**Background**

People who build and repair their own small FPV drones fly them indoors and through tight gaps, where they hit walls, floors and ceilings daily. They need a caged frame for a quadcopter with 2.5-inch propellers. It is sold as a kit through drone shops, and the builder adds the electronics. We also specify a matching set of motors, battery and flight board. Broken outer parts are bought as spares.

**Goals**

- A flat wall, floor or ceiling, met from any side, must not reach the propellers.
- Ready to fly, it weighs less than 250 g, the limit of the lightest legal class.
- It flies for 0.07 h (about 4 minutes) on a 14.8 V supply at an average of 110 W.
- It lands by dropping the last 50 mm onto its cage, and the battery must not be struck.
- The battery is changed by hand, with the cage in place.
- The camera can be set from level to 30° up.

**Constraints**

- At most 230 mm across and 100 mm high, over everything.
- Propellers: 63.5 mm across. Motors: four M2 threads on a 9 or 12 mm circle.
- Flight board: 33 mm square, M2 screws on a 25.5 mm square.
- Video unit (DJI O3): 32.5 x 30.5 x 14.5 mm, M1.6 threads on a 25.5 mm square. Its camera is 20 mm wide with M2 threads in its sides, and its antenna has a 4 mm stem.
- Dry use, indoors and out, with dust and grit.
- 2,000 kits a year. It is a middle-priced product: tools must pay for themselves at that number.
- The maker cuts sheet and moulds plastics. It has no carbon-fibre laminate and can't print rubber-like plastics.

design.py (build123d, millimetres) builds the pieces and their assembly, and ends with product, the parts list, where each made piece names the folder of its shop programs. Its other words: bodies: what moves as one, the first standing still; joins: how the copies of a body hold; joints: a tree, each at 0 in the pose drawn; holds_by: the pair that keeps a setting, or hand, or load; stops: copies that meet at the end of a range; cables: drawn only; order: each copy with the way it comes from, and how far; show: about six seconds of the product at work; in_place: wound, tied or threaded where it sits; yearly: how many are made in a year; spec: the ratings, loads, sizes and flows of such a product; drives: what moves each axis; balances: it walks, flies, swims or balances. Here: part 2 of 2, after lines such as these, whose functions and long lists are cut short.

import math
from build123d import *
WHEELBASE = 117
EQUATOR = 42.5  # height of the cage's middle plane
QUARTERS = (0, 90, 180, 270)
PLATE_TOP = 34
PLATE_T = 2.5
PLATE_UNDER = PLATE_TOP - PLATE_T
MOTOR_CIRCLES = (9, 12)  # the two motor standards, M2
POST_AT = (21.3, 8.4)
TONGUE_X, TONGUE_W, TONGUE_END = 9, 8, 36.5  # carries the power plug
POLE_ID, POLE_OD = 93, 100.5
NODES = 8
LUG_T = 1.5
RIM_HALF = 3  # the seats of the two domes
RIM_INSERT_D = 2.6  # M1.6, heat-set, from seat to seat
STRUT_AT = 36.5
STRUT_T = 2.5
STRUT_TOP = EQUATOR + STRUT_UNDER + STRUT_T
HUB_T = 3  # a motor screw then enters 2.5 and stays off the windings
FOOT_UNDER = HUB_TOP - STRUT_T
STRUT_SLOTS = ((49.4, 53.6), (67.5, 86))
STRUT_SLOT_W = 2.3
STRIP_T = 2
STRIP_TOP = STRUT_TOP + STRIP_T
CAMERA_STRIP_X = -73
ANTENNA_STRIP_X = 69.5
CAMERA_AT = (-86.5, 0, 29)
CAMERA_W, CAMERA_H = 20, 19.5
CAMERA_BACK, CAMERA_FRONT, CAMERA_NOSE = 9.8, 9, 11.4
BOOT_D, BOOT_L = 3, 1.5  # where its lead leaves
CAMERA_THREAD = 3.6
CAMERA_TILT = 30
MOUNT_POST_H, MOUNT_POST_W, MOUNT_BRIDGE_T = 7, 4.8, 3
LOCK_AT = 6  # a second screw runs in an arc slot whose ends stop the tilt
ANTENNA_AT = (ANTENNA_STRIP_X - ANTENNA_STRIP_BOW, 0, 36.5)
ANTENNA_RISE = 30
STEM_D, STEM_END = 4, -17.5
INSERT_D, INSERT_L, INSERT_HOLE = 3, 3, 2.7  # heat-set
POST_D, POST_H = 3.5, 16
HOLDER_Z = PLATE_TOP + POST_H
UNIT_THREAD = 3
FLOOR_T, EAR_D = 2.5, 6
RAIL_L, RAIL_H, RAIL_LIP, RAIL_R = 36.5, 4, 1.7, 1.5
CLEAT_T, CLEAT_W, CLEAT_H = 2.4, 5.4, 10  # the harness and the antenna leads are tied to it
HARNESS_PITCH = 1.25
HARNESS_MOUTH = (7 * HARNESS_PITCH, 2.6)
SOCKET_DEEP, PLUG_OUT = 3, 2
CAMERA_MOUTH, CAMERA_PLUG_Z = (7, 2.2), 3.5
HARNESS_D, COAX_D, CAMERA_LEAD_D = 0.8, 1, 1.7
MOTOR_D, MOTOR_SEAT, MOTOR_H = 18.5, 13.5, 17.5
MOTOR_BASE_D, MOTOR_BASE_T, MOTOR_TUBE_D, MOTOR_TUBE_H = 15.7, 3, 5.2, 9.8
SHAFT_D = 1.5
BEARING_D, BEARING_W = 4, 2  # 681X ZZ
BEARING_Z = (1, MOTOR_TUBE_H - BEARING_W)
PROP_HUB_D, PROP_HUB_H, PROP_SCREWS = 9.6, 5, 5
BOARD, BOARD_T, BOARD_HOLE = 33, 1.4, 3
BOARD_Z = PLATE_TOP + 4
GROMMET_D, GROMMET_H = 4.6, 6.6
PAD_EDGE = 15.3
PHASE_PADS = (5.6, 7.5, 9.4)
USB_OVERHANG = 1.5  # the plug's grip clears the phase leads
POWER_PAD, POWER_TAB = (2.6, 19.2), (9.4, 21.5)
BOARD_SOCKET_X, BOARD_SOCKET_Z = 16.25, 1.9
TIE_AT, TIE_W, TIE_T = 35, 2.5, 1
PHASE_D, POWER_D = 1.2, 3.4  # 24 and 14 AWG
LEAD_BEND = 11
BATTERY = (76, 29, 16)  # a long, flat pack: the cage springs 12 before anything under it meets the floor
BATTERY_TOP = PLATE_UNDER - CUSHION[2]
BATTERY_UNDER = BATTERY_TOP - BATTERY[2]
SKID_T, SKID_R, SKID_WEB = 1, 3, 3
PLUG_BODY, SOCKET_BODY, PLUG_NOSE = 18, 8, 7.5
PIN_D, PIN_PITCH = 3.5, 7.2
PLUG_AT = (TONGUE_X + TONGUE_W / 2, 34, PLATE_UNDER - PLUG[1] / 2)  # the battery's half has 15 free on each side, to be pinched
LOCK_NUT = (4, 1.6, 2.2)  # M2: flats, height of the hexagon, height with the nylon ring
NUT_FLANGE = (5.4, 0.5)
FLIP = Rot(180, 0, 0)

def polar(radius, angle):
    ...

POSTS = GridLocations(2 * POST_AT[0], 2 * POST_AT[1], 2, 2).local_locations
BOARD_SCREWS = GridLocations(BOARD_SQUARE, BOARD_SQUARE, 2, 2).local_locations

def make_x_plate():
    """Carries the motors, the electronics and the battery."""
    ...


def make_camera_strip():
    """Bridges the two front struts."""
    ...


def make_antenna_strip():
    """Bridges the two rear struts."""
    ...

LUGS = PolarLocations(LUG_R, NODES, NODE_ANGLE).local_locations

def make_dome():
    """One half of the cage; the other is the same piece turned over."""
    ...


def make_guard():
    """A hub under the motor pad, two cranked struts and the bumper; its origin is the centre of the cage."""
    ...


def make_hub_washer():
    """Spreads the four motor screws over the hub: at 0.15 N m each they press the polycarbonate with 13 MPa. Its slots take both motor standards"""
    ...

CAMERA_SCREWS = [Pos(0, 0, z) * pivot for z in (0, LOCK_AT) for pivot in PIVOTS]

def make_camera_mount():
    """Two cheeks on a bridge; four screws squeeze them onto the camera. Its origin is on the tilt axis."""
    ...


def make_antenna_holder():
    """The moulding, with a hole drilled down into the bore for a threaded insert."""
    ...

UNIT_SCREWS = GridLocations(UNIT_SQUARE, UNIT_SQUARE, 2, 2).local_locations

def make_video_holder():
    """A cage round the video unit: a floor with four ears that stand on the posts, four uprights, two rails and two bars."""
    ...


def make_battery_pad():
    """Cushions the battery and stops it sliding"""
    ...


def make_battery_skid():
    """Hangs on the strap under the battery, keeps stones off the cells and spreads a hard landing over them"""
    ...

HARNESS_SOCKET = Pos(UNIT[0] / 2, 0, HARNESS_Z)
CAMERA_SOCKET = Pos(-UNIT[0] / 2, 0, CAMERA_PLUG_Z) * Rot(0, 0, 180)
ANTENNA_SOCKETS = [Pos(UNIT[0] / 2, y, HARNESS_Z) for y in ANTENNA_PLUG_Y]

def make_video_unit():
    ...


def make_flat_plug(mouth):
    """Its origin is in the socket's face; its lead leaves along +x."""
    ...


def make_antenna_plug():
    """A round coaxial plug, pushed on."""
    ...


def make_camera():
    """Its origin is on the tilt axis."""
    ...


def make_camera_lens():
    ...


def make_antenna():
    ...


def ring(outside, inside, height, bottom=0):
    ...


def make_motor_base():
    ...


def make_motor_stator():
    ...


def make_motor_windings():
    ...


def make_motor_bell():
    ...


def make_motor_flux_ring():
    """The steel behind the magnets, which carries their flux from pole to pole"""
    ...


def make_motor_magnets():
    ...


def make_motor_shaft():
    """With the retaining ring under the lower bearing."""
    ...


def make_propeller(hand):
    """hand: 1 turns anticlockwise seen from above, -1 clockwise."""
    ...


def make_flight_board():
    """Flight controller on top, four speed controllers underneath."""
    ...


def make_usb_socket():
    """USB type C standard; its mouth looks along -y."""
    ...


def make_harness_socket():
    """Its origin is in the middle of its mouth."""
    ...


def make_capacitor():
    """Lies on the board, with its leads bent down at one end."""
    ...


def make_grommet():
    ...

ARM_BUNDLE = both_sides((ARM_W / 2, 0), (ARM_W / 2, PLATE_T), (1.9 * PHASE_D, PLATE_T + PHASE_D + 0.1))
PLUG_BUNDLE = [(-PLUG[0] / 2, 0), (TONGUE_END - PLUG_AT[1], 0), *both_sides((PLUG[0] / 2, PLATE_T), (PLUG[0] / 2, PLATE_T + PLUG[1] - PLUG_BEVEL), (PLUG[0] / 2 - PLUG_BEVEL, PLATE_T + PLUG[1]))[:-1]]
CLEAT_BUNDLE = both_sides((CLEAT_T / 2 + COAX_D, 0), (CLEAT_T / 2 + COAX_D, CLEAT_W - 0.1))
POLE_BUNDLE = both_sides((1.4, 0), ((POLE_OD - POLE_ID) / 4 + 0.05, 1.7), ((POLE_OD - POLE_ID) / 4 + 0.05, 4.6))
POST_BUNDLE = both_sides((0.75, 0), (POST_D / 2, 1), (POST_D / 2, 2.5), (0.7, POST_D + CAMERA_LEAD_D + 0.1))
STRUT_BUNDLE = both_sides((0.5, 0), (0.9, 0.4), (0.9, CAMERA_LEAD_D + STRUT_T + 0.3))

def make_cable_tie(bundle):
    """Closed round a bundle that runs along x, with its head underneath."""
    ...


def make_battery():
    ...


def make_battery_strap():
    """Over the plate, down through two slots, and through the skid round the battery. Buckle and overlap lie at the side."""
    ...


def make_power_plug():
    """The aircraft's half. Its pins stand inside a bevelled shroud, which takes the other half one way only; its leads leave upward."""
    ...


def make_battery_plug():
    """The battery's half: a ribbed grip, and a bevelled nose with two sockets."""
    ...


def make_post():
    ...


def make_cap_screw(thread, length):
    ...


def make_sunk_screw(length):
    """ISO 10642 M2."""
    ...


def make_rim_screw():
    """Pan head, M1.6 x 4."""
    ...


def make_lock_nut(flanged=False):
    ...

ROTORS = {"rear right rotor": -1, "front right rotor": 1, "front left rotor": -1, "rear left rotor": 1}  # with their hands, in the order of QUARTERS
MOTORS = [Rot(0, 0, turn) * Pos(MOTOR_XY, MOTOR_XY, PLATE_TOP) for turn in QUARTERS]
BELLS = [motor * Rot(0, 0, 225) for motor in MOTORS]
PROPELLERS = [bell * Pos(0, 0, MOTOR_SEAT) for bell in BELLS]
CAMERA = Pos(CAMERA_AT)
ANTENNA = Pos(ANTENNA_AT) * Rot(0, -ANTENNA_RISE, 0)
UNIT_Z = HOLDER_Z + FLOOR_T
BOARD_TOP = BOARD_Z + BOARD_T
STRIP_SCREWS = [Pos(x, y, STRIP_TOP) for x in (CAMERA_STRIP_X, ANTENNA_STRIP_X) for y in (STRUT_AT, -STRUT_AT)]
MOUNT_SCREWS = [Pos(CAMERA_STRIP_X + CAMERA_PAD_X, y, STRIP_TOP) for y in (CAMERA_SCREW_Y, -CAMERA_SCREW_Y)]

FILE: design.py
RIM_STACK = RIM_HALF + LUG_T
VIDEO_UNIT = Pos(0, 0, UNIT_Z)
BOARD_SOCKET = Pos(BOARD_SOCKET_X, 0, BOARD_TOP + BOARD_SOCKET_Z)
# Where the leads are tied
CLEAT_TIE = Vector(RAIL_L / 2 + CLEAT_T, 0, HOLDER_Z + CLEAT_H - TIE_W)
POLE_TIE = Vector((POLE_ID + POLE_OD) / 4, 0, 2 * EQUATOR - POLE_BUNDLE[2][1])
POST_TIE = Vector(-POST_AT[0], POST_AT[1], PLATE_TOP + 6)
STRUT_TIE = Vector(-sum(STRUT_SLOTS[0]) / 2, STRUT_AT - STRUT_SLOT_W / 2 - STRUT_BUNDLE[1][0], EQUATOR + FOOT_UNDER - CAMERA_LEAD_D - 0.1)
UPRIGHT = Plane((0, 0, 0), x_dir=(0, 0, 1), z_dir=(0, -1, 0)).location  # a tie round something upright, with its head towards +y

if __name__ == "__main__":
    dome, guard, washer, post, grommet, tie = make_dome(), make_guard(), make_hub_washer(), make_post(), make_grommet(), make_cable_tie(ARM_BUNDLE)
    nut, flange_nut, plug, antenna_plug = make_lock_nut(), make_lock_nut(flanged=True), make_flat_plug(HARNESS_MOUTH), make_antenna_plug()
    base, stator, windings, bell, magnets, shaft = make_motor_base(), make_motor_stator(), make_motor_windings(), make_motor_bell(), make_motor_magnets(), make_motor_shaft()
    flux_ring, outer_ring, inner_ring = make_motor_flux_ring(), ring(BEARING_D, 2.6, BEARING_W), ring(2.5, SHAFT_D, BEARING_W)
    clockwise, anticlockwise = make_propeller(-1), make_propeller(1)
    m2x5, m2x8, m2x12 = (make_cap_screw(2, length) for length in (5, 8, 12))
    post_screw, board_screw = make_sunk_screw(8), make_sunk_screw(12)
    unit_screw, rim_screw, rim_insert = make_cap_screw(1.6, 5), make_rim_screw(), ring(RIM_INSERT_D, 1.6, 2 * RIM_HALF, -2 * RIM_HALF)
    assembly = Compound(children=[
        Pos(0, 0, PLATE_UNDER) * make_x_plate(),  # X plate-1
        *[Pos(0, 0, EQUATOR) * way * dome for way in (Rot(), FLIP)],  # Dome
        *[Pos(0, 0, EQUATOR) * Rot(0, 0, turn) * guard for turn in QUARTERS],  # Guard
        *[place * Pos(0, 0, -PLATE_T - HUB_T) * Rot(0, 0, 45) * washer for place in MOTORS],  # Hub washer
        *[Pos(0, 0, EQUATOR + RIM_HALF) * lug * rim_insert for lug in LUGS],  # Rim insert
        *[Pos(0, 0, EQUATOR) * lug * way * Pos(0, 0, RIM_STACK) * rim_screw for way in (Rot(), FLIP) for lug in LUGS],  # Rim screw
        Pos(CAMERA_STRIP_X, 0, STRUT_TOP) * make_camera_strip(),  # Camera strip-1
        Pos(ANTENNA_STRIP_X, 0, STRUT_TOP) * make_antenna_strip(),  # Antenna strip-1
        *[place * m2x8 for place in STRIP_SCREWS],  # Strip screw
        *[place * Pos(0, 0, -STRIP_T - STRUT_T) * FLIP * flange_nut for place in STRIP_SCREWS],  # Strip nut
        CAMERA * make_camera_mount(),  # Camera mount-1
        *[place * m2x12 for place in MOUNT_SCREWS],  # Mount screw
        *[place * Pos(0, 0, -STRIP_T - MOUNT_POST_H) * FLIP * nut for place in MOUNT_SCREWS],  # Mount nut
        CAMERA * make_camera(),  # Camera-1
        CAMERA * make_camera_lens(),  # Camera lens-1
        *[CAMERA * place * m2x5 for place in CAMERA_SCREWS],  # Camera screw
        ANTENNA * make_antenna_holder(),  # Antenna holder-1
        Pos(ANTENNA_AT[0], 0, STRUT_TOP) * ring(INSERT_D, 2, INSERT_L, -INSERT_L),  # Holder insert-1
        Pos(ANTENNA_AT[0], 0, STRIP_TOP) * m2x5,  # Holder screw-1
        ANTENNA * make_antenna(),  # Antenna-1
        *[Pos(0, 0, PLATE_TOP) * place * post for place in POSTS],  # Post
        *[Pos(0, 0, PLATE_UNDER) * place * FLIP * post_screw for place in POSTS],  # Post screw
        *[Pos(0, 0, HOLDER_Z + FLOOR_T) * place * m2x8 for place in POSTS],  # Ear screw
        Pos(0, 0, HOLDER_Z) * make_video_holder(),  # Video holder-1
        VIDEO_UNIT * make_video_unit(),  # Video unit-1
        *[Pos(0, 0, HOLDER_Z) * place * FLIP * unit_screw for place in UNIT_SCREWS],  # Unit screw
        VIDEO_UNIT * HARNESS_SOCKET * plug,  # Harness plug-1
        BOARD_SOCKET * plug,  # Harness plug-2
        VIDEO_UNIT * CAMERA_SOCKET * make_flat_plug(CAMERA_MOUTH),  # Camera plug-1
        *[VIDEO_UNIT * socket * antenna_plug for socket in ANTENNA_SOCKETS],  # Antenna plug
        Pos(0, 0, BOARD_Z) * make_flight_board(),  # Flight board-1
        Pos(0, -BOARD / 2 - USB_OVERHANG, BOARD_TOP) * make_usb_socket(),  # USB socket-1
        BOARD_SOCKET * make_harness_socket(),  # Harness socket-1
        Pos(-2, 8, BOARD_TOP) * make_capacitor(),  # Capacitor-1
        *[Pos(0, 0, PLATE_TOP) * place * grommet for place in BOARD_SCREWS],  # Board grommet
        *[Pos(0, 0, PLATE_UNDER) * place * FLIP * board_screw for place in BOARD_SCREWS],  # Board screw
        *[Pos(0, 0, PLATE_TOP + GROMMET_H) * place * nut for place in BOARD_SCREWS],  # Board nut
        *[place * base for place in MOTORS],  # Motor base
        *[place * stator for place in MOTORS],  # Motor stator
        *[place * windings for place in MOTORS],  # Motor windings
        *[place * Pos(0, 0, z) * outer_ring for place in MOTORS for z in BEARING_Z],  # Bearing outer ring
        *[place * Pos(0, 0, z) * inner_ring for place in BELLS for z in BEARING_Z],  # Bearing inner ring
        *[place * bell for place in BELLS],  # Motor bell
        *[place * flux_ring for place in BELLS],  # Motor flux ring
        *[place * magnets for place in BELLS],  # Motor magnets
        *[place * shaft for place in BELLS],  # Motor shaft
        *[place * hole * Pos(0, 0, -PLATE_T - HUB_T) * FLIP * m2x8 for place in MOTORS for hole in PolarLocations(MOTOR_CIRCLES[0] / 2, 4)],  # Motor screw
        *[place * clockwise for place in PROPELLERS[0::2]],  # Clockwise propeller
        *[place * anticlockwise for place in PROPELLERS[1::2]],  # Anticlockwise propeller
        *[place * Pos(way * PROP_SCREWS / 2, 0, PROP_HUB_H) * m2x8 for place in PROPELLERS for way in (1, -1)],  # Propeller screw
        *[Rot(0, 0, turn + 45) * Pos(TIE_AT, 0, PLATE_UNDER) * tie for turn in QUARTERS],  # Cable tie
        Pos(TONGUE_X, PLUG_AT[1], PLATE_TOP) * Rot(0, 180, 0) * make_cable_tie(PLUG_BUNDLE),  # Plug tie-1
        Pos(CLEAT_TIE + Vector(COAX_D - CLEAT_T / 2, CLEAT_BUNDLE[1][1] / 2)) * UPRIGHT * make_cable_tie(CLEAT_BUNDLE),  # Cleat tie-1
        Pos(POLE_TIE) * Rot(0, 0, 90) * make_cable_tie(POLE_BUNDLE),  # Harness tie-1
        Pos(POST_TIE + Vector(0, POST_D / 2)) * UPRIGHT * make_cable_tie(POST_BUNDLE),  # Post tie-1
        Pos(STRUT_TIE) * make_cable_tie(STRUT_BUNDLE),  # Strut tie-1
        Pos(0, 0, BATTERY_TOP) * make_battery_pad(),  # Battery pad-1
        Pos(0, 0, BATTERY_TOP) * make_battery(),  # Battery-1
        Pos(0, 0, BATTERY_UNDER - SKID_T) * make_battery_skid(),  # Battery skid-1
        Pos(0, 0, 0) * make_battery_strap(),  # Battery strap-1
        Pos(PLUG_AT) * make_power_plug(),  # Power plug-1
        Pos(PLUG_AT) * make_battery_plug(),  # Battery plug-1
    ])

FRAME_SHEET = {"material": "aluminium 7075-T6", "finish": "#505055 anodised"}
SMOKE = {"material": "PC", "finish": "#8d806e plastic"}  # tinted smoke brown
BLACK_TPU = {"material": "TPU", "finish": "#2e2e33 plastic"}
MOTOR = "brushless outrunner motor 1404, 4600 KV, 12.85 A, sensorless"
FLIGHT_BOARD = "flight controller with gyroscope and four 20 A brushless speed controllers, 25.5 x 25.5, 16.8 V"
VIDEO_CAMERA = "FPV camera DJI O3, 20 mm"
BATTERY_PACK = "lithium polymer battery pack 4S 14.8 V 0.65 Ah 95 C"
CABLE_TIE = {"bought": "cable tie 2.5 x 100, nylon, 80 N", "material": "PA6", "finish": "black plastic", "grams": 0.1, "flexible": True}


def tapped(places, start, end, size=2):
    return [{"male": False, "d": size, "pitch": {1.6: 0.35, 2: 0.4}[size], "from": [p.position.X, p.position.Y, start], "to": [p.position.X, p.position.Y, end]} for p in places]


def patched(size, standard="ISO4762", finish="blackened steel"):
    """A screw whose patch is dry: liquid thread lock would crack the polycarbonate."""
    return {"bought": f"{standard} {size} with nylon thread lock patch", "finish": finish}


def copies(name, count, first=1):
    return [f"{name}-{n}" for n in range(first, first + count)]


def stator_parts(n):
    return [f"Motor base-{n}", f"Motor stator-{n}", f"Motor windings-{n}", *copies("Bearing outer ring", 2, 2 * n - 1)]


def rotor_parts(n):
    return [f"Motor bell-{n}", f"Motor flux ring-{n}", f"Motor magnets-{n}", f"Motor shaft-{n}", *copies("Bearing inner ring", 2, 2 * n - 1)]


def propeller(n):
    return f"{'Clockwise' if n % 2 else 'Anticlockwise'} propeller-{(n + 1) // 2}"


def lead(size, colour, points, on_camera=0):
    """A cable through points, heading at each along the arc through it and its neighbours; the last few may tilt with the camera."""
    points = [Vector(p) for p in points]
    steps = [after - before for before, after in zip(points, points[1:])]
    ways = [steps[0], *[a / a.length ** 2 + b / b.length ** 2 for a, b in zip(steps, steps[1:])], steps[-1]]
    bodies = ["frame"] * (len(points) - on_camera) + ["camera"] * on_camera
    return {"d": size, "finish": f"{colour} rubber", "through": [[body, list(p), list(way.normalized())] for body, p, way in zip(bodies, points, ways)]}


def phase_lead(sx, sy, k):
    """From a motor's coils along its arm, under the tie, to a pad at the side of the flight board."""
    low, high, across = PLATE_TOP + PHASE_D / 2 + 0.05, BOARD_TOP + 0.2 + PHASE_D / 2, (k - 1) * (PHASE_D + 0.05)
    arm = [polar(r, 45) + polar(across, 135) + Vector(0, 0, z) for r, z in ((WHEELBASE / 2 - 5.6, low + 2.6), (WHEELBASE / 2 - 10.5, low + 0.6), (TIE_AT + 7, low), (TIE_AT + 2, low), (TIE_AT - 2, low))]
    x = PHASE_PADS[2 - k]
    board = [(x + 7.5 + k, 20.2 + 1.1 * k, high - 2.8), (x + 2.4, PAD_EDGE + 3.4 + 0.4 * k, high - 0.2), (x, PAD_EDGE, high)]
    return lead(PHASE_D, "black", [(sx * x, sy * y, z) for x, y, z in (*arm, *board)])


HARNESS_LOOPS = {  # each lead from the video unit's plug out to the pole ring, and from there back to the cleat
    "red": ([(24, 8, 66.5), (32, 11.5, 71.5), (42, 9, 77.5)], [(41, -4, 76), (30, -1, 67)]),
    "black": ([(24.5, 6.5, 67), (32, 10, 73), (42, 8, 78.5)], [(40, -3.5, 77.5), (29.5, -1, 68.5)]),
    "white": ([(24.5, 5, 68), (32, 10.5, 75), (42, 9.5, 80)], [(41, -5.5, 77.5), (30, -3, 68)]),
    "grey": ([(25, 3, 67.5), (33, 8, 74.5), (42.5, 7.5, 79.5)], [(41.5, -5.5, 76), (31, -3.5, 66.5)]),
    "#b4342c": ([(25, 2, 66.5), (33, 5.5, 72.5), (43, 5.5, 78)], [(42, -7, 77), (31, -5, 68)]),
    "yellow": ([(25, 0.5, 66), (33, 3.5, 71), (43, 4.5, 77)], [(42.5, -7.5, 76), (32, -6.5, 66)]),
}


def harness_lead(k, colour):
    y, (out, back), row = (2.5 - k) * HARNESS_PITCH, HARNESS_LOOPS[colour], HARNESS_D + 0.05
    unit, board = ((socket * Pos(PLUG_OUT, y, 0)).position for socket in (VIDEO_UNIT * HARNESS_SOCKET, BOARD_SOCKET))
    ring = POLE_TIE + Vector((1 - k % 3) * row, 0, (0.5 + k // 3) * row)
    cleat = CLEAT_TIE + Vector(row / 2, (2.5 - k) * row, 0)
    return lead(HARNESS_D, colour, [unit, unit + Vector(2, 0.3, 0.3), *out, ring + Vector(-0.3, 2, 0), ring + Vector(-0.3, -2, 0), *back,
                                    cleat + Vector(0.4, 0, 2.5), cleat + Vector(0, 0, -2), cleat + Vector(0.8, 0, -7), board + Vector(4.2, 0, 3.5), board + Vector(2, 0, 0.4), board])


def power_leads(way, colour):
    """From the battery's rear corner to its plug, and from the other half up to the board."""
    x, y, z = PLUG_AT[0] + SOCKET_BODY, PLUG_AT[1], PLUG_AT[2] + way * PIN_PITCH / 2
    turn = [Vector(x + 1, y - LEAD_BEND, z - 1.5 * (1 - angle / 90)) + polar(LEAD_BEND, angle) for angle in (0, 30, 60, 90)]
    pad = Vector(way * POWER_PAD[0], POWER_PAD[1], BOARD_TOP + 0.2 + POWER_D / 2)
    rise = [Vector(pad.X, y - LEAD_BEND, pad.Z - LEAD_BEND) + polar(LEAD_BEND, angle).rotate(Axis.X, 90).rotate(Axis.Z, 90) for angle in (6, 20, 45, 70, 90)]
    return [lead(POWER_D, colour, [(x + 1 + LEAD_BEND, BATTERY[1] / 2, z - 1.5), *turn, (x, y, z)]), lead(POWER_D, colour, [*rise, pad])]


def antenna_lead(k):
    way = 1 - 2 * k
    plug = (VIDEO_UNIT * ANTENNA_SOCKETS[k] * Pos(PLUG_OUT, 0, 0)).position
    cleat = CLEAT_TIE + Vector(HARNESS_D + COAX_D / 2 + 0.1, -1.4 + 0.55 * way, 0)
    stem = [(ANTENNA * Pos(STEM_END - back, 0.6 * way, 0)).position for back in (2, 0)]
    return lead(COAX_D, "black", [plug, plug + Vector(2.2, 0.8, 0), cleat + Vector(0, -1.2, 3.5), cleat + Vector(0, 0, 1), cleat + Vector(0.2, 0, -2), (27, -1.4 + 0.6 * way, 48), (36, -0.8 + 0.6 * way, 37), (43.5, 0.6 * way, 28), *stem])


def camera_lead():
    """From the video unit down a post, under a strut and round to the camera."""
    plug = (VIDEO_UNIT * CAMERA_SOCKET * Pos(PLUG_OUT, 0, 0)).position
    post, strut = POST_TIE - Vector(0, (POST_D + CAMERA_LEAD_D) / 2 + 0.05), STRUT_TIE + Vector(0, 0, CAMERA_LEAD_D / 2 + 0.05)
    boot = Vector(CAMERA_AT) + Vector(CAMERA_BACK + BOOT_L, 0)
    return lead(CAMERA_LEAD_D, "black", [plug, plug + Vector(-3, 0.4, -1), (-23, 2.5, 50), post + Vector(0, -0.4, 3.5), post + Vector(-0.2, 0, -0.8), (-25.5, 5.8, 35.4), (-34, 7, 33.3), (-40.5, 13, 31.8), (-44, 22, 29.8), (-46.5, 30.5, 28.3),
                                         strut + Vector(1.5, -0.2, 0), strut + Vector(-1.5, 0, 0), (-59, 34.5, 27.5), (-65, 30, 27.5), (-67.5, 21, 28), (-67.5, 10, 28.5), boot + Vector(6, 2.8, 0), boot + Vector(2, 0.2, 0), boot], on_camera=4)


UP, DOWN = [0, 0, 1], [0, 0, -1]
ALONG_STEM = list(polar(1, ANTENNA_RISE).rotate(Axis.X, 90))

product = {
    "name": "O3 caged FPV quadcopter drone",
    "yearly": 2000,
    "pieces": {
        "X plate": {"folder": "x_plate", **FRAME_SHEET},
        "Camera strip": {"folder": "camera_strip", **FRAME_SHEET},
        "Antenna strip": {"folder": "antenna_strip", **FRAME_SHEET},
        "Dome": {"folder": "dome", **SMOKE},
        "Guard": {"folder": "guard", **SMOKE, "finish": "#6c645c plastic"},
        "Camera mount": {"folder": "camera_mount", **BLACK_TPU},
        "Antenna holder": {"folder": "antenna_holder", **BLACK_TPU},
        "Video holder": {"folder": "video_holder", **BLACK_TPU},
        "Hub washer": {"folder": "hub_washer", "material": "aluminium 7075-T6", "finish": "aluminium"},
        "Battery pad": {"folder": "battery_pad", "material": "rubber EPDM", "finish": "black rubber"},
        "Battery skid": {"folder": "battery_skid", "material": "PC", "finish": "clear"},
        "Rim screw": patched("M1.6x4", "ISO7045", "zinc steel"),
        "Rim insert": {"bought": "INSERT M1.6x6"},
        "Strip nut": {"bought": "flange nut M2 with nylon insert, flange 5.4", "material": "mild steel S235", "finish": "zinc steel", "grams": 0.23,  # tightened to 0.05 N m: 12 MPa on the strut's rails
                      "threads": tapped([Pos()], 0, NUT_FLANGE[1] + LOCK_NUT[1])},
        **{name: {"bought": "ISO10511 M2"} for name in ("Mount nut", "Board nut")},
        **{name: patched("M2x5") for name in ("Camera screw", "Holder screw")},
        **{name: patched("M2x8") for name in ("Motor screw", "Propeller screw", "Ear screw", "Strip screw")},
        "Mount screw": patched("M2x12"),
        "Post screw": patched("M2x8", "ISO10642"),
        "Board screw": patched("M2x12", "ISO10642"),
        "Unit screw": patched("M1.6x5"),
        "Holder insert": {"bought": "INSERT M2x3"},
        "Post": {"bought": "round standoff M2 x 16, tapped through", "material": "aluminium 6061-T6", "finish": "black anodised", "grams": 0.3, "threads": tapped([Pos()], 0, POST_H)},
        "Video unit": {"bought": "video transmitter and radio receiver DJI O3 air unit, 7.4 to 26.4 V", "material": "aluminium", "finish": "#414146 paint", "grams": 28, "threads": tapped(UNIT_SCREWS, 0, UNIT_THREAD, 1.6)},
        "Harness plug": {"bought": "keyed plug 1.25 mm, 6 ways", "material": "PA6", "finish": "black plastic", "grams": 0.2},
        "Camera plug": {"bought": "keyed micro-coaxial plug on the lead of the DJI O3 camera", "material": "PA6", "finish": "black plastic", "grams": 0.1},
        "Antenna plug": {"bought": "miniature coaxial plug on a lead of the DJI O3 antenna", "material": "brass C360", "finish": "gold", "grams": 0.05},
        "Camera": {"bought": VIDEO_CAMERA, "material": "aluminium", "finish": "#3c3c42 paint", "grams": 8.1,
                   "threads": [{"male": False, "d": 2, "pitch": 0.4, "from": [0, way * CAMERA_W / 2, z], "to": [0, way * (CAMERA_W / 2 - CAMERA_THREAD), z]} for way in (1, -1) for z in (0, LOCK_AT)]},
        "Camera lens": {"bought": VIDEO_CAMERA, "material": "glass", "finish": "clear", "grams": 0.2},
        "Antenna": {"bought": "dual band antenna DJI O3, stem 4", "material": "PC", "finish": "#45454b plastic", "grams": 3},
        "Flight board": {"bought": FLIGHT_BOARD, "material": "FR4", "finish": "black plastic", "grams": 7},
        "USB socket": {"bought": FLIGHT_BOARD, "material": "stainless steel 304", "finish": "stainless steel", "grams": 0.6},
        "Harness socket": {"bought": FLIGHT_BOARD, "material": "PA6", "finish": "white plastic", "grams": 0.2},
        "Capacitor": {"bought": "electrolytic capacitor 220 uF 25 V, low ESR", "material": "aluminium", "finish": "black plastic", "grams": 0.5},
        "Board grommet": {"bought": "silicone damping grommet M2 for a 3 mm hole", "material": "silicone", "finish": "black rubber", "grams": 0.1},
        "Motor base": {"bought": MOTOR, "material": "aluminium 7075-T6", "finish": "black anodised", "grams": 1.2, "threads": tapped(PolarLocations(MOTOR_CIRCLES[0] / 2, 4).local_locations, 0, MOTOR_BASE_T)},
        "Motor stator": {"bought": MOTOR, "material": "electrical steel M270-35A", "finish": "grey steel", "grams": 1.9},
        "Motor windings": {"bought": MOTOR, "material": "copper", "finish": "copper", "grams": 1.2},
        "Bearing outer ring": {"bought": MOTOR, "material": "bearing steel 100Cr6", "finish": "steel", "grams": 0.08},  # 681X ZZ; its balls and shields are not drawn
        "Bearing inner ring": {"bought": MOTOR, "material": "bearing steel 100Cr6", "finish": "steel", "grams": 0.05},
        "Motor bell": {"bought": MOTOR, "material": "aluminium 7075-T6", "finish": "#55555a paint", "grams": 0.9, "threads": tapped([Pos(way * PROP_SCREWS / 2, 0) for way in (1, -1)], MOTOR_SEAT, MOTOR_TUBE_H + 0.5)},
        "Motor flux ring": {"bought": MOTOR, "material": "mild steel S235", "finish": "#55555a paint", "grams": 2.2},
        "Motor magnets": {"bought": MOTOR, "material": "neodymium magnet", "finish": "nickel", "grams": 1.2},
        "Motor shaft": {"bought": MOTOR, "material": "stainless steel 420", "finish": "steel", "grams": 0.24},
        "Clockwise propeller": {"bought": "propeller 2.5 x 2 inch, three blades, clockwise", "material": "PC", "finish": "clear", "grams": 0.9},
        "Anticlockwise propeller": {"bought": "propeller 2.5 x 2 inch, three blades, anticlockwise", "material": "PC", "finish": "clear", "grams": 0.9},
        **{name: CABLE_TIE for name in ("Cable tie", "Plug tie", "Cleat tie", "Harness tie", "Post tie", "Strut tie")},
        "Battery": {"bought": BATTERY_PACK, "material": "lithium polymer cells in shrink sleeve", "finish": "#333338 plastic", "grams": 68},
        "Battery plug": {"bought": "XT60 socket, 60 A", "material": "PA6", "finish": "black plastic", "grams": 3.3},
        "Power plug": {"bought": "XT60 plug, 60 A, with angled leads", "material": "PA6", "finish": "black plastic", "grams": 3.5},
        "Battery strap": {"bought": "hook and loop battery strap 15 x 130", "material": "fabric", "finish": "black fabric", "grams": 1.5},
    },
    "bodies": {"frame": [], "camera": ["Camera-1", "Camera lens-1", *copies("Camera screw", 4)],
               **{name: [*rotor_parts(n), propeller(n), *copies("Propeller screw", 2, 2 * n - 1)] for n, name in enumerate(ROTORS, 1)}},
    "joins": [["Holder insert-1", "Antenna holder-1", "press"], *[[f"Rim insert-{n}", f"Guard-{(n + 1) // 2}", "press"] for n in range(1, NODES + 1)],  # the knurled inserts are melted in
              ["Antenna-1", "Antenna holder-1", "press"], ["Capacitor-1", "Flight board-1", "solder"],
              *[[plug, "Video unit-1", "press"] for plug in ("Harness plug-1", "Camera plug-1", *copies("Antenna plug", 2))],
              ["Harness plug-2", "Harness socket-1", "press"], ["Battery plug-1", "Power plug-1", "press"],  # held by their sprung contacts and pulled by hand
              *[[grommet, "Flight board-1", "snap"] for grommet in copies("Board grommet", 4)],
              *[[tie, "X plate-1", "tie"] for tie in (*copies("Cable tie", 4), "Plug tie-1")], ["Plug tie-1", "Power plug-1", "tie"],
              ["Cleat tie-1", "Video holder-1", "tie"], ["Harness tie-1", "Dome-1", "tie"], ["Post tie-1", "Post-2", "tie"], ["Strut tie-1", "Guard-2", "tie"],
              ["Battery pad-1", "X plate-1", "glue"],
              *[["Battery strap-1", held, "tie"] for held in ("X plate-1", "Battery-1", "Battery skid-1")]],  # closed by hook and loop, and opened to change the battery
    "joints": [*[{"name": name, "type": "hinge", "on": "frame", "moves": name, "at": list(place.position), "axis": UP} for name, place in zip(ROTORS, MOTORS)],
               {"name": "camera tilt", "type": "hinge", "on": "frame", "moves": "camera", "at": list(CAMERA_AT), "axis": [0, 1, 0], "range": [0, CAMERA_TILT], "holds_by": ["Camera mount-1", "Camera-1"]}],  # set by hand
    "stops": [{"joint": "camera tilt", "at": end, "between": ["Camera screw-3", "Camera mount-1"]} for end in (0, CAMERA_TILT)],  # the ends of the arc slots; being TPU, they give if forced
    "drives": [{"joint": name, "by": [f"Motor stator-{n}", f"Motor magnets-{n}"], "rated": 0.012, "peak": 0.027, "speed": 47900 * 6} for n, name in enumerate(ROTORS, 1)],  # the lasting torque is an estimate
    "balances": True,
    # Battery rail: 4S pack, 14.8 V (16.8 V full), 61 A at 95 C, through the XT60 pair (60 A) and two 14 AWG leads to the flight board and its capacitor.
    #   About 8 A in hover, 35 A at full throttle, and 53 A with all four motors at their peak and the video rail at its own (4 x 12.85 + 1.3).
    #   Such a pack has no fuse or protection board: the flight board warns of low voltage, and the pack is taken out and charged through its balance lead, which is not drawn
    # Motors: one 20 A speed controller and three 24 AWG phase leads each; 12.85 A at peak, about 8.5 A at full throttle on these propellers, 1.7 A in hover.
    #   Phase and battery leads are soldered to the board's pads, as on all such aircraft, while nothing stands over it.
    #   Back EMF gives the rotor's position and the controller brakes it: there are no encoders and no brakes.
    # 9 V, 2 A, from the board's step-down converter: video unit, by the six-way harness (power, ground, transmit, receive, signal ground, radio control).
    # 3.3 V, 0.5 A, on the board: processor, gyroscope, accelerometer, voltage and current sensing.
    # Camera: fed and read by the video unit through its coaxial bundle. Antenna: two coaxial leads from the video unit. Each has its plug.
    # Between two ties or plugs no lead is long enough to reach a blade.
    # Stop: the transmitter's disarm switch, or a lost signal, cuts all four drives; pulling the XT60 plug isolates the battery.
    "cables": [*[phase_lead(sx, sy, k) for sx in (1, -1) for sy in (1, -1) for k in range(3)],
               *power_leads(1, "red"), *power_leads(-1, "black"),
               *[harness_lead(k, colour) for k, colour in enumerate(HARNESS_LOOPS)],
               antenna_lead(0), antenna_lead(1), camera_lead()],
    "order": [
        {"put": ["X plate-1"]},
        *[step for n in range(1, 5) for step in (  # one corner at a time; its two pegs set the guard on the pad
            {"group": f"guard {n}", "steps": [{"put": [f"Guard-{n}"]}, {"put": copies("Rim insert", 2, 2 * n - 1), "from": UP, "travel": 10}]},
            {"put": [f"@guard {n}"], "from": DOWN, "travel": 30},
            {"put": [f"Hub washer-{n}"], "from": DOWN, "travel": 8},
            {"put": stator_parts(n) + rotor_parts(n), "from": UP, "travel": 25},
            {"put": copies("Motor screw", 4, 4 * n - 3), "from": DOWN, "travel": 12})],
        {"put": ["Battery pad-1"], "from": DOWN, "travel": 10},
        {"put": ["Battery strap-1"], "in_place": "threaded"},  # while the plate is bare; it hangs open until the battery is in
        {"group": "board", "steps": [{"put": ["Flight board-1", "USB socket-1", "Harness socket-1"]}, {"put": ["Capacitor-1"], "from": UP, "travel": 10},
                                     {"put": copies("Board grommet", 4), "from": UP, "travel": 10}]},
        {"put": ["@board"], "from": UP, "travel": 25},
        {"put": copies("Board screw", 4), "from": DOWN, "travel": 15},
        {"put": copies("Board nut", 4), "from": UP, "travel": 8},
        {"put": ["Power plug-1"], "from": DOWN, "travel": 20},  # its leads and the motors' are soldered now
        {"put": [*copies("Cable tie", 4), "Plug tie-1"], "in_place": "tied"},
        {"put": ["Harness plug-2"], "from": [1, 0, 0], "travel": 8},
        {"put": copies("Post", 4), "from": UP, "travel": 10},
        {"put": copies("Post screw", 4), "from": DOWN, "travel": 10},
        {"group": "video", "steps": [{"put": ["Video holder-1"]}, {"put": ["Video unit-1"], "from": [-1, 0, 0], "travel": 45},
                                     {"put": copies("Unit screw", 4), "from": DOWN, "travel": 8}]},
        {"put": ["@video"], "from": UP, "travel": 20},
        {"put": copies("Ear screw", 4), "from": UP, "travel": 25},
        {"put": ["Harness plug-1"], "from": [1, 0, 0], "travel": 8},
        {"group": "nose", "steps": [{"put": ["Camera mount-1"]}, {"put": ["Camera strip-1"], "from": UP, "travel": 10}, {"put": copies("Mount screw", 2), "from": UP, "travel": 15},
                                    {"put": copies("Mount nut", 2), "from": DOWN, "travel": 15}, {"put": ["Camera-1", "Camera lens-1"], "from": [-1, 0, 0], "travel": 25},
                                    {"put": copies("Camera screw", 4)[0::2], "from": [0, -1, 0], "travel": 8}, {"put": copies("Camera screw", 4)[1::2], "from": [0, 1, 0], "travel": 8}]},
        {"put": ["@nose"], "from": UP, "travel": 35},
        {"group": "tail", "steps": [{"put": ["Antenna holder-1"]}, {"put": ["Holder insert-1"], "from": UP, "travel": 8}, {"put": ["Antenna strip-1"], "from": UP, "travel": 10},
                                    {"put": ["Holder screw-1"], "from": UP, "travel": 8}, {"put": ["Antenna-1"], "from": ALONG_STEM, "travel": 45}]},
        {"put": ["@tail"], "from": UP, "travel": 35},
        {"put": copies("Strip screw", 4), "from": UP, "travel": 10},
        {"put": copies("Strip nut", 4), "from": DOWN, "travel": 8},
        {"put": ["Camera plug-1"], "from": [-1, 0, 0], "travel": 8},
        {"put": copies("Antenna plug", 2), "from": [1, 0, 0], "travel": 8},
        {"put": ["Cleat tie-1", "Post tie-1", "Strut tie-1"], "in_place": "tied"},
        {"put": [propeller(n) for n in range(1, 5)], "from": UP, "travel": 25},
        {"put": copies("Propeller screw", 8), "from": UP, "travel": 12},
        {"put": ["Dome-2"], "from": DOWN, "travel": 45},
        {"put": copies("Rim screw", NODES, NODES + 1), "from": DOWN, "travel": 8},
        {"put": ["Dome-1"], "from": UP, "travel": 45},
        {"put": copies("Rim screw", NODES), "from": UP, "travel": 8},
        {"put": ["Harness tie-1"], "in_place": "tied"},
        {"put": ["Battery-1"], "from": DOWN, "travel": 35},
        {"put": ["Battery skid-1"], "from": DOWN, "travel": 20},
        {"put": ["Battery plug-1"], "path": [[8, 0, 0], [0, 0, -6], [0, -6, 0], [0, 0, -30]]},  # through the lower pole ring
    ],
    "show": [{"move": {"camera tilt": 25}, "seconds": 1.2},
             {"move": {name: 360 * hand for name, hand in ROTORS.items()}, "seconds": 1.3},
             {"move": {name: 2880 * hand for name, hand in ROTORS.items()}, "seconds": 3, "steady": True},
             {"move": {"camera tilt": 0}, "seconds": 1}],
    "spec": {"grams": 240,
             "volts": 14.8, "watts": 110, "run_hours": 0.07, "size": [None, None, 2 * EQUATOR]},
}
